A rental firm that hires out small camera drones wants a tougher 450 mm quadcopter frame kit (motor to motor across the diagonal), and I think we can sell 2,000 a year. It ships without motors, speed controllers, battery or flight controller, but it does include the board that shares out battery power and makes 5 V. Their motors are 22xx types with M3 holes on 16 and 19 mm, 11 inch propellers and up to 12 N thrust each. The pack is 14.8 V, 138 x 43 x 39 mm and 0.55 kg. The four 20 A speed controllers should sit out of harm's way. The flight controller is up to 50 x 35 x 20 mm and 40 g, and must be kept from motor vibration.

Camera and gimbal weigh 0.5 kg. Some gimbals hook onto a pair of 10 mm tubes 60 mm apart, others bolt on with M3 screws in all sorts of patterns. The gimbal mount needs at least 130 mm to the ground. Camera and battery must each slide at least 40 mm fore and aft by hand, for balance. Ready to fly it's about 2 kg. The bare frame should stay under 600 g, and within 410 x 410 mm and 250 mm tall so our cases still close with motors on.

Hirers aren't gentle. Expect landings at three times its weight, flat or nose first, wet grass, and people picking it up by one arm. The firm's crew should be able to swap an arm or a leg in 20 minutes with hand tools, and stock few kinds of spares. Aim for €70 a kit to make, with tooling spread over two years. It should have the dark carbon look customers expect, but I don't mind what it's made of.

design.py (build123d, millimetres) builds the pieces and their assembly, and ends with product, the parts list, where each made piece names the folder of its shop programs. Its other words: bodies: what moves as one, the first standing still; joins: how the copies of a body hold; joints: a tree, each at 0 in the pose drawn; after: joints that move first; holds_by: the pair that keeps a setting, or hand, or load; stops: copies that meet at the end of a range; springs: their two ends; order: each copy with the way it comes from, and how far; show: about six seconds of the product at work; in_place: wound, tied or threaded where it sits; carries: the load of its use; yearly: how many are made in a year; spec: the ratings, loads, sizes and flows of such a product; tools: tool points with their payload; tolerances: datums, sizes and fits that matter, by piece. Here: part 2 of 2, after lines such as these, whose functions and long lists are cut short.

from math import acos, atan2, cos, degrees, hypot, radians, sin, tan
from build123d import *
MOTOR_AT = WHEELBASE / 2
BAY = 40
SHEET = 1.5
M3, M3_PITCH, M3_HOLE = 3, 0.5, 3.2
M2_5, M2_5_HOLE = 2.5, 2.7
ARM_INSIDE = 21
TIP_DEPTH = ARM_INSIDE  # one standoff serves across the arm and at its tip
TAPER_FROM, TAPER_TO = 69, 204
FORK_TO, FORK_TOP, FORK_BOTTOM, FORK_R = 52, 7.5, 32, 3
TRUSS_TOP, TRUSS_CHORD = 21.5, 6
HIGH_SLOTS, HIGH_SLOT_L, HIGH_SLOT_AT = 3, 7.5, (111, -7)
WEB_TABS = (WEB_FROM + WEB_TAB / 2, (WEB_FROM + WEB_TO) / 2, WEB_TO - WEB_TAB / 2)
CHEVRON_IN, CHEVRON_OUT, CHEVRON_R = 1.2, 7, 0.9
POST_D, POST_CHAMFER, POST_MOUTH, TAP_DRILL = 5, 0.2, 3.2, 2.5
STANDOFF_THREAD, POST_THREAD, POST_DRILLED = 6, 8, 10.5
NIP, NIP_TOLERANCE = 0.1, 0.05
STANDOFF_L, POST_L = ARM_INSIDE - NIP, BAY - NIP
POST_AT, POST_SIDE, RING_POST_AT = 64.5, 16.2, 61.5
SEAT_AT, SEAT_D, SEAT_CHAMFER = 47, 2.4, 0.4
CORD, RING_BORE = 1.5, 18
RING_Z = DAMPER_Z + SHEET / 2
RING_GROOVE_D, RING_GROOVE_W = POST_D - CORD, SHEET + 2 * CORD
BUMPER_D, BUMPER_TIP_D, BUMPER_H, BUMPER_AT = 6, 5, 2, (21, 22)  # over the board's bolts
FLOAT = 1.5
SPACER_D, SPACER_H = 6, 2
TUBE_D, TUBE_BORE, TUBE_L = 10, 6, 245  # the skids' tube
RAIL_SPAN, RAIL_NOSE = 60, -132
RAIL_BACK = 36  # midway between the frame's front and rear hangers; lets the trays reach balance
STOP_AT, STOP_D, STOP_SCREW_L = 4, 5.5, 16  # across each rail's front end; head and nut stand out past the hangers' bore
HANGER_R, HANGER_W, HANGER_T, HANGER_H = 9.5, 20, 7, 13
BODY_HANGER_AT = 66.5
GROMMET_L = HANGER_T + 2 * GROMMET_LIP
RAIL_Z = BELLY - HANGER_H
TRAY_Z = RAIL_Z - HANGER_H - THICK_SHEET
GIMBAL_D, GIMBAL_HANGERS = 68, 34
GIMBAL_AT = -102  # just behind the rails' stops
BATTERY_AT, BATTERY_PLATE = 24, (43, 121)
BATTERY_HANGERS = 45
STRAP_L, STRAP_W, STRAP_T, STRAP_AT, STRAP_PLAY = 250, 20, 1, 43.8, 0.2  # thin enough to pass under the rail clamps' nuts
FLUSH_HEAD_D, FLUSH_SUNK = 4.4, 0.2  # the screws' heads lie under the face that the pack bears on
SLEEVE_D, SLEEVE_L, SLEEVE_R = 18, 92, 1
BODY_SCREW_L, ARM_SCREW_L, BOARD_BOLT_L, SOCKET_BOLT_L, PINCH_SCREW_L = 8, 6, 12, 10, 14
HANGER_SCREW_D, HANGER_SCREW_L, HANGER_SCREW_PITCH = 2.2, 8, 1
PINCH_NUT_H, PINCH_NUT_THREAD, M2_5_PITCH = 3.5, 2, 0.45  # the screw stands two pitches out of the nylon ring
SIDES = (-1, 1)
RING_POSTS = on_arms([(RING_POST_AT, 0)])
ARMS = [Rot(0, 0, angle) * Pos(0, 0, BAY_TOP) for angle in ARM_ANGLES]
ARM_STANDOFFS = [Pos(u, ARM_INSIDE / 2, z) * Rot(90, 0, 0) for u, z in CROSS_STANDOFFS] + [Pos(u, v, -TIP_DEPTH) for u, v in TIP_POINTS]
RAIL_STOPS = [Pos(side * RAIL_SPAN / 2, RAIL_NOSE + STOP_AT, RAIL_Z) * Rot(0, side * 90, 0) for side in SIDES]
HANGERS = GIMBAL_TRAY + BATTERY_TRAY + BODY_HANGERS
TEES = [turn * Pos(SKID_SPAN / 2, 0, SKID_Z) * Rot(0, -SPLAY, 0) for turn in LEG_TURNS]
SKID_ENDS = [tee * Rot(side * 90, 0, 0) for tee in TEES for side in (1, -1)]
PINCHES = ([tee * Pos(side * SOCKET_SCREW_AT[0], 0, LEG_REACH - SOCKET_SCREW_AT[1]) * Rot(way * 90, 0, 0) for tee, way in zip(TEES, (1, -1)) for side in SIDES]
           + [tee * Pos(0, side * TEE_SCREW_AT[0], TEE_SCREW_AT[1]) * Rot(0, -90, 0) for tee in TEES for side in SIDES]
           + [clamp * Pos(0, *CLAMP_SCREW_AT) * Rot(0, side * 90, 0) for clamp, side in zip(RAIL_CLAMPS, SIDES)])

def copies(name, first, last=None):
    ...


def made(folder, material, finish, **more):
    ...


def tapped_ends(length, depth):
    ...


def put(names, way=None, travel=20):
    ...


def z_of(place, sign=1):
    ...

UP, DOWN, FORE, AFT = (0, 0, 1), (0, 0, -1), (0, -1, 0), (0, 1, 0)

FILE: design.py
def arm_steps(k):
    """Arm k, from 0: the box is closed first, then its tip."""
    side, standoffs, screws = 2 * k, 7 * k, 14 * k
    far, near = z_of(ARMS[k] * ARM_STANDOFFS[0], -1), z_of(ARMS[k] * ARM_STANDOFFS[0])
    return {"group": f"arm {k + 1}", "steps": [
        put(copies("Arm side", side + 1)),
        put(copies("Standoff", standoffs + 1, standoffs + 3), near),
        put(copies("Arm screw", screws + 1, screws + 3), far),
        put(copies("Arm web", k + 1), near),
        put(copies("Arm side", side + 2), near),
        put(copies("Arm screw", screws + 8, screws + 10), near),
        put(copies("Motor plate", side + 1), DOWN),
        put(copies("Standoff", standoffs + 4, standoffs + 7), UP, 30),
        put(copies("Arm screw", screws + 4, screws + 7), DOWN),
        put(copies("Motor plate", side + 2), UP),
        put(copies("Arm screw", screws + 11, screws + 14), UP)]}


def tray_steps(plate, first, screws):
    """A tray with the four hangers from that number on."""
    return [put([plate]), put(copies("Hanger", first, first + 3), UP), put(copies(screws, 1, 8), DOWN),
            put([f"Grommet-{first}", f"Grommet-{first + 2}"], FORE, 15),
            put([f"Grommet-{first + 1}", f"Grommet-{first + 3}"], AFT, 15)]


def pinch_steps(first, last):
    return [put(copies("Pinch screw", first, last), z_of(PINCHES[first - 1])), put(copies("Pinch nut", first, last), z_of(PINCHES[first - 1], -1))]


def leg_steps(k):
    ends = [(2 * k + j + 1, z_of(SKID_ENDS[2 * k + j])) for j in range(2)]
    return {"group": f"leg {k + 1}", "steps": [
        put(copies("Tee", k + 1)),
        put(copies("Skid tube", k + 1), FORE, 150),
        put(copies("Leg tube", k + 1), z_of(TEES[k]), 30),
        *pinch_steps(5 + 2 * k, 6 + 2 * k),
        *[put(copies("Foam sleeve", n), way, 110) for n, way in ends],
        *[put(copies("Skid cap", n), way) for n, way in ends]]}


def tray(plate, first, screws):
    return [plate, *copies("Hanger", first, first + 3), *copies("Grommet", first, first + 3), *copies(screws, 1, 8)]


LAMINATE = "phenolic laminate"
ALUMINIUM, NYLON, FILM = "aluminium 6061-T6", "PA6-GF30", "PC V0"
RUBBER = "rubber EPDM"  # 50 Shore A in the grommets and caps
CARBON, BLACK = "#454955 plastic", "#25272d plastic"
THRUST = 12  # newtons from a 2216 motor with an 11 inch propeller on four cells
POST_LAND_AT = (POST_D + POST_MOUTH) / 4  # on the ring by which a pillar seats
TRAY_ROOM = (RAIL_BACK + GROMMET_L - BODY_HANGER_AT, RAIL_BACK + BODY_HANGER_AT - (HANGER_T + GROMMET_L) / 2)  # where a tray's hanger meets the front hanger and the clamp
GIMBAL_FRONT = RAIL_NOSE + STOP_AT + (STOP_D + GIMBAL_HANGERS + GROMMET_L) / 2 - GIMBAL_AT
GIMBAL_BACK = RAIL_BACK - BODY_HANGER_AT - GROMMET_L - GIMBAL_AT - GIMBAL_HANGERS / 2
BATTERY_TRIM = [end - side * BATTERY_HANGERS / 2 - BATTERY_AT for end, side in zip(TRAY_ROOM, SIDES)]

# The kit is sold without motors, speed controllers, battery or wires, so it has no drives and no cables.
# Four pairs of plugs for the speed controllers' leads lie loose in the box.
# At full throttle the board takes 72 A from the builder's 14.8 V pack and gives 18 A to each of four 20 A speed controllers; as is usual on such craft, this path has no fuse.
# The builder's leads lie flat on the board, 3 mm under the deck at its lowest. Those of the battery (12 AWG, 4.5 across) run straight ahead between the arms,
# are tied through the small diamonds, turn down through the nose's notch between the rails, where no hanger passes, and run back above the gimbal plate.
# Those of the speed controllers (16 AWG, 3 across) pass the board's nuts into the open roots of the arms.
# Body and arm screws go in with medium thread lock at 0.5 N m. A lock nut's drag is read as it runs down, and added to the seating torque:
# 0.25 N m above it on the M3 bolts (400 N, about 0.5 N m in all), 0.15 N m above it on the pinch screws (300 N, about 0.3 N m in all).
# The stop screws' nuts are run down only until they touch the rails, as 400 N across a rail's drilled end could crack it.
product = {
    "name": "450 mm carbon quadcopter frame kit",
    "yearly": 2000,
    "pieces": {
        "Lower plate": made("lower_plate", LAMINATE, CARBON),
        "Upper plate": made("upper_plate", LAMINATE, CARBON),
        "Arm side": made("arm_side", LAMINATE, CARBON),
        "Arm web": made("arm_web", LAMINATE, CARBON),
        "Motor plate": made("motor_plate", LAMINATE, CARBON),
        "Damping plate": made("damping_plate", LAMINATE, BLACK),
        "Gimbal plate": made("gimbal_plate", LAMINATE, CARBON),
        "Battery plate": made("battery_plate", LAMINATE, BLACK),
        "Rail": made("rail", LAMINATE, CARBON),
        "Skid tube": made("skid_tube", LAMINATE, CARBON),
        "Leg tube": made("leg_tube", LAMINATE, CARBON),
        "Standoff": made("standoff", ALUMINIUM, "#d8262e anodised aluminium", threads=tapped_ends(STANDOFF_L, STANDOFF_THREAD)),
        "Post": made("post", ALUMINIUM, "#1d1e22 anodised aluminium", threads=tapped_ends(POST_L, POST_THREAD)),
        "Ring post": made("ring_post", ALUMINIUM, "#1d1e22 anodised aluminium", threads=tapped_ends(POST_L, POST_THREAD)),
        "Hanger": made("hanger", NYLON, BLACK),
        "Rail clamp": made("rail_clamp", NYLON, BLACK),
        "Leg socket": made("leg_socket", NYLON, BLACK),
        "Tee": made("tee", NYLON, BLACK),
        "Grommet": made("grommet", RUBBER, "black rubber"),
        "Skid cap": made("skid_cap", RUBBER, "black rubber"),
        "Insulator": made("insulator", FILM, BLACK),
        "Power board": made("power_board", "FR4", "#1f4f9e plastic"),
        "Foam sleeve": {"bought": f"grooved foam grip for {TUBE_D} mm tube, {SLEEVE_D} x {SLEEVE_L}", "material": "foam", "finish": "#33353c foam", "grams": 2},
        # The rings are stretched by a quarter. With a 40 g controller the deck floats at 29 Hz, sinks 0.3 for each g, and meets its bumpers at 5 g.
        "Rubber ring": {"bought": f"rubber suspension ring, {RING_BORE} bore, {CORD} cord, 60 Shore A", "material": RUBBER, "finish": "black rubber", "grams": 0.13},
        "Bumper": {"bought": f"FOOT {BUMPER_D}x{BUMPER_H}", "finish": "black rubber"},
        "Board spacer": {"bought": f"round spacer M3 x {SPACER_H}, bore {M3_HOLE}, outside {SPACER_D}, nylon", "material": "PA6", "finish": BLACK, "grams": 0.1},
        "Battery strap": {"bought": f"back-to-back hook-and-loop battery strap, {STRAP_W} x {STRAP_L}, {STRAP_T} thick", "material": "PA6", "finish": BLACK, "grams": 5},
        "Body screw": {"bought": f"ISO4762 M3x{BODY_SCREW_L}", "finish": "stainless steel"},
        "Stop screw": {"bought": f"ISO4762 M3x{STOP_SCREW_L}", "finish": "stainless steel"},
        "Arm screw": {"bought": f"ISO7380 M3x{ARM_SCREW_L}", "finish": "stainless steel"},
        "Board bolt": {"bought": f"ISO7380 M3x{BOARD_BOLT_L}", "finish": "stainless steel"},
        "Socket bolt": {"bought": f"ISO7380 M3x{SOCKET_BOLT_L}", "finish": "stainless steel"},
        "Washer": {"bought": "ISO7089 M3", "finish": "stainless steel"},
        "Lock nut": {"bought": "ISO10511 M3", "finish": "stainless steel"},
        "Pinch screw": {"bought": f"ISO4762 M2.5x{PINCH_SCREW_L}", "finish": "stainless steel"},
        "Pinch nut": {"bought": f"nylon-insert lock nut M2.5, {PINCH_NUT_H} high", "material": "cold-heading steel C10C", "finish": "zinc steel", "grams": 0.3,
                      "threads": [{"male": False, "d": M2_5, "pitch": M2_5_PITCH, "from": [0, 0, 0], "to": [0, 0, PINCH_NUT_H]}]},
        "Flush screw": {"bought": f"countersunk thread-forming screw for plastics {HANGER_SCREW_D} x {HANGER_SCREW_L}, cross recess", "material": "bolt steel 23MnB4", "finish": "zinc steel", "grams": 0.2,
                        "threads": [{"male": True, "d": HANGER_SCREW_D, "pitch": -HANGER_SCREW_PITCH, "from": [0, 0, (HANGER_SCREW_D - FLUSH_HEAD_D) / 2], "to": [0, 0, -HANGER_SCREW_L]}]},
        "Hanger screw": {"bought": f"TAPPING {HANGER_SCREW_D}x{HANGER_SCREW_L}", "finish": "zinc steel"},
    },
    "bodies": {"frame": ["Lower plate-1"], "gimbal tray": tray("Gimbal plate-1", 1, "Hanger screw"), "battery tray": tray("Battery plate-1", 5, "Flush screw") + copies("Battery strap", 1, 2),
               "controller deck": ["Damping plate-1", *copies("Bumper", 1, 4)]},
    # Clamps and plates are drawn before their screws are tightened, soft bores before they are stretched
    "joins": [
        *[[f"Grommet-{k}", f"Hanger-{k}", "snap"] for k in range(1, len(HANGERS) + 1)],
        *[[f"Rail-{k}", f"Grommet-{8 + k}", "press"] for k in (1, 2)],
        *[[f"{a}-{k}", f"{b}-{k}", "clamp"] for a, b in (("Leg tube", "Leg socket"), ("Leg tube", "Tee"), ("Skid tube", "Tee"), ("Rail", "Rail clamp")) for k in (1, 2)],
        *[[f"{name}-{k}", f"Skid tube-{(k + 1) // 2}", "press"] for name in ("Foam sleeve", "Skid cap") for k in range(1, 5)],
        *[[bumper, "Damping plate-1", "glue"] for bumper in copies("Bumper", 1, 4)],
        *[[strap, "Battery plate-1", "glue"] for strap in copies("Battery strap", 1, 2)],
    ],
    "joints": [
        {"name": "gimbal trim", "type": "slide", "on": "frame", "moves": "gimbal tray", "at": [RAIL_SPAN / 2, GIMBAL_AT, RAIL_Z], "axis": AFT,
         "range": [GIMBAL_FRONT, GIMBAL_BACK], "after": {"battery trim": BATTERY_TRIM[1]}, "holds_by": ["Grommet-4", "Rail-2"]},
        {"name": "battery trim", "type": "slide", "on": "frame", "moves": "battery tray", "at": [RAIL_SPAN / 2, BATTERY_AT, RAIL_Z], "axis": AFT,
         "range": BATTERY_TRIM, "holds_by": ["Grommet-8", "Rail-2"]},
        {"name": "controller float", "type": "slide", "on": "frame", "moves": "controller deck", "at": [0, 0, RING_Z], "axis": UP,
         "range": [-FLOAT, FLOAT], "holds_by": ["Rubber ring-1", "Damping plate-1"]},
    ],
    "stops": [
        {"joint": "gimbal trim", "at": GIMBAL_FRONT, "between": ["Grommet-3", "Lock nut-14"]},
        {"joint": "gimbal trim", "at": GIMBAL_BACK, "between": ["Grommet-4", "Grommet-10"]},
        {"joint": "battery trim", "at": BATTERY_TRIM[0], "between": ["Grommet-7", "Grommet-10"]},
        {"joint": "battery trim", "at": BATTERY_TRIM[1], "between": ["Grommet-8", "Rail clamp-2"]},
        {"joint": "controller float", "at": -FLOAT, "between": ["Bumper-1", "Board bolt-1"]},
    ],
    # The rings pull the deck toward their posts from both sides, and so back to its level.
    "springs": [{"copy": f"Rubber ring-{k}", "from": ["frame", list((post * Pos(RING_GROOVE_D / 2, 0, RING_Z)).position)],
                 "to": ["controller deck", list((post * Pos(SEAT_AT + SEAT_D / 2 - RING_POST_AT, 0, RING_Z)).position)]} for k, post in enumerate(RING_POSTS, 1)],
    "order": [
        *[arm_steps(k) for k in range(4)],
        *[leg_steps(k) for k in range(2)],
        {"group": "gimbal tray", "steps": tray_steps("Gimbal plate-1", 1, "Hanger screw")},
        {"group": "battery tray", "steps": tray_steps("Battery plate-1", 5, "Flush screw") + [put(copies("Battery strap", 1, 2), UP, 110)]},
        {"group": "controller deck", "steps": [put(["Damping plate-1"]), put(copies("Bumper", 1, 4), DOWN)]},
        put(["Lower plate-1"]),
        put(copies("Hanger", 9, 10) + copies("Rail clamp", 1, 2), DOWN),
        put(copies("Hanger screw", 9, 16), UP),
        put(copies("Grommet", 9, 10), FORE, 15),
        put(copies("Leg socket", 1, 2), DOWN),
        put(copies("Socket bolt", 1, 8), UP),
        put(copies("Washer", 1, 8), DOWN, 10),
        put(copies("Lock nut", 5, 12), DOWN, 10),
        put(copies("Post", 1, 8) + copies("Ring post", 1, 4), UP),
        put(copies("Body screw", 1, 12), DOWN),
        put(copies("Board bolt", 1, 4), DOWN),
        put(["Insulator-1"], UP, 50),
        put(copies("Board spacer", 1, 4), UP),
        put(["Power board-1"], UP, 50),
        put(copies("Lock nut", 1, 4), UP),
        put(["@controller deck"], UP, 40),
        {"put": copies("Rubber ring", 1, 4), "in_place": "threaded"},
        *[{"put": [f"@arm {k + 1}"], "path": [[0, 0, 2 * SHEET], list(Plane(ARMS[k]).x_dir * 60)]} for k in range(4)],
        put(["Upper plate-1"], UP),
        put(copies("Body screw", 13, 24), UP),
        *[step for k in range(2) for step in (put([f"@leg {k + 1}"], z_of(TEES[k], -1), 40), *pinch_steps(1 + 2 * k, 2 + 2 * k))],
        put(["@battery tray"], DOWN, 40),
        put(copies("Rail", 1, 2), FORE, 170),
        *pinch_steps(9, 9),
        *pinch_steps(10, 10),
        put(["@gimbal tray"], FORE, 60),
        *[step for k, stop in enumerate(RAIL_STOPS) for step in (put(copies("Stop screw", k + 1), z_of(stop)), put(copies("Lock nut", k + 13), z_of(stop, -1)))],
    ],
    "show": [
        {"move": {"battery trim": -20}, "seconds": 0.8},
        {"move": {"battery trim": 42}, "seconds": 1.4},
        {"move": {"gimbal trim": 42}, "seconds": 1.3},
        {"move": {"gimbal trim": 0, "battery trim": 0}, "seconds": 1.3},
        *[{"move": {"controller float": z}, "seconds": 0.3} for z in (FLOAT, -FLOAT, FLOAT / 2, 0)],
    ],
    "tools": [{"on": "Gimbal plate-1", "at": [0, GIMBAL_AT, TRAY_Z], "payload_kg": 0.5}],
    "carries": [{"on": ["Battery plate-1"], "newtons": 5.5}, {"on": ["Gimbal plate-1"], "newtons": 5}, {"on": ["Damping plate-1"], "newtons": 0.4}],
    "tolerances": {
        **{name: {"datums": [[POST_LAND_AT, 0, 0]], "features": [{"at": [POST_LAND_AT, 0, length], "place": NIP_TOLERANCE}]}
           for name, length in (("Post", POST_L), ("Ring post", POST_L), ("Standoff", STANDOFF_L))},
        "Arm side": {"datums": [[TAPER_FROM, -TRUSS_CHORD, 0], [FORK_TO, 0, SHEET / 2]],
                     "features": [{"at": [u, -depth, SHEET / 2], "place": NIP_TOLERANCE} for u, depth in ((FORK_TO, BAY), (MOTOR_AT, TIP_DEPTH))]},
        "Arm web": {"datums": [[WEB_TABS[0], CHEVRON_OUT + 1, 0], [HIGH_SLOT_AT[0], -ARM_INSIDE / 2, SHEET / 2]],
                    "features": [{"at": [HIGH_SLOT_AT[0], ARM_INSIDE / 2, SHEET / 2], "place": NIP_TOLERANCE}]},
    },
    "spec": {"grams": 575, "size": [365, 365, 224], "volts": 14.8,
             "loads": [{"on": f"Motor plate-{2 * k}", "newtons": THRUST, "way": UP} for k in range(1, 5)]},
}
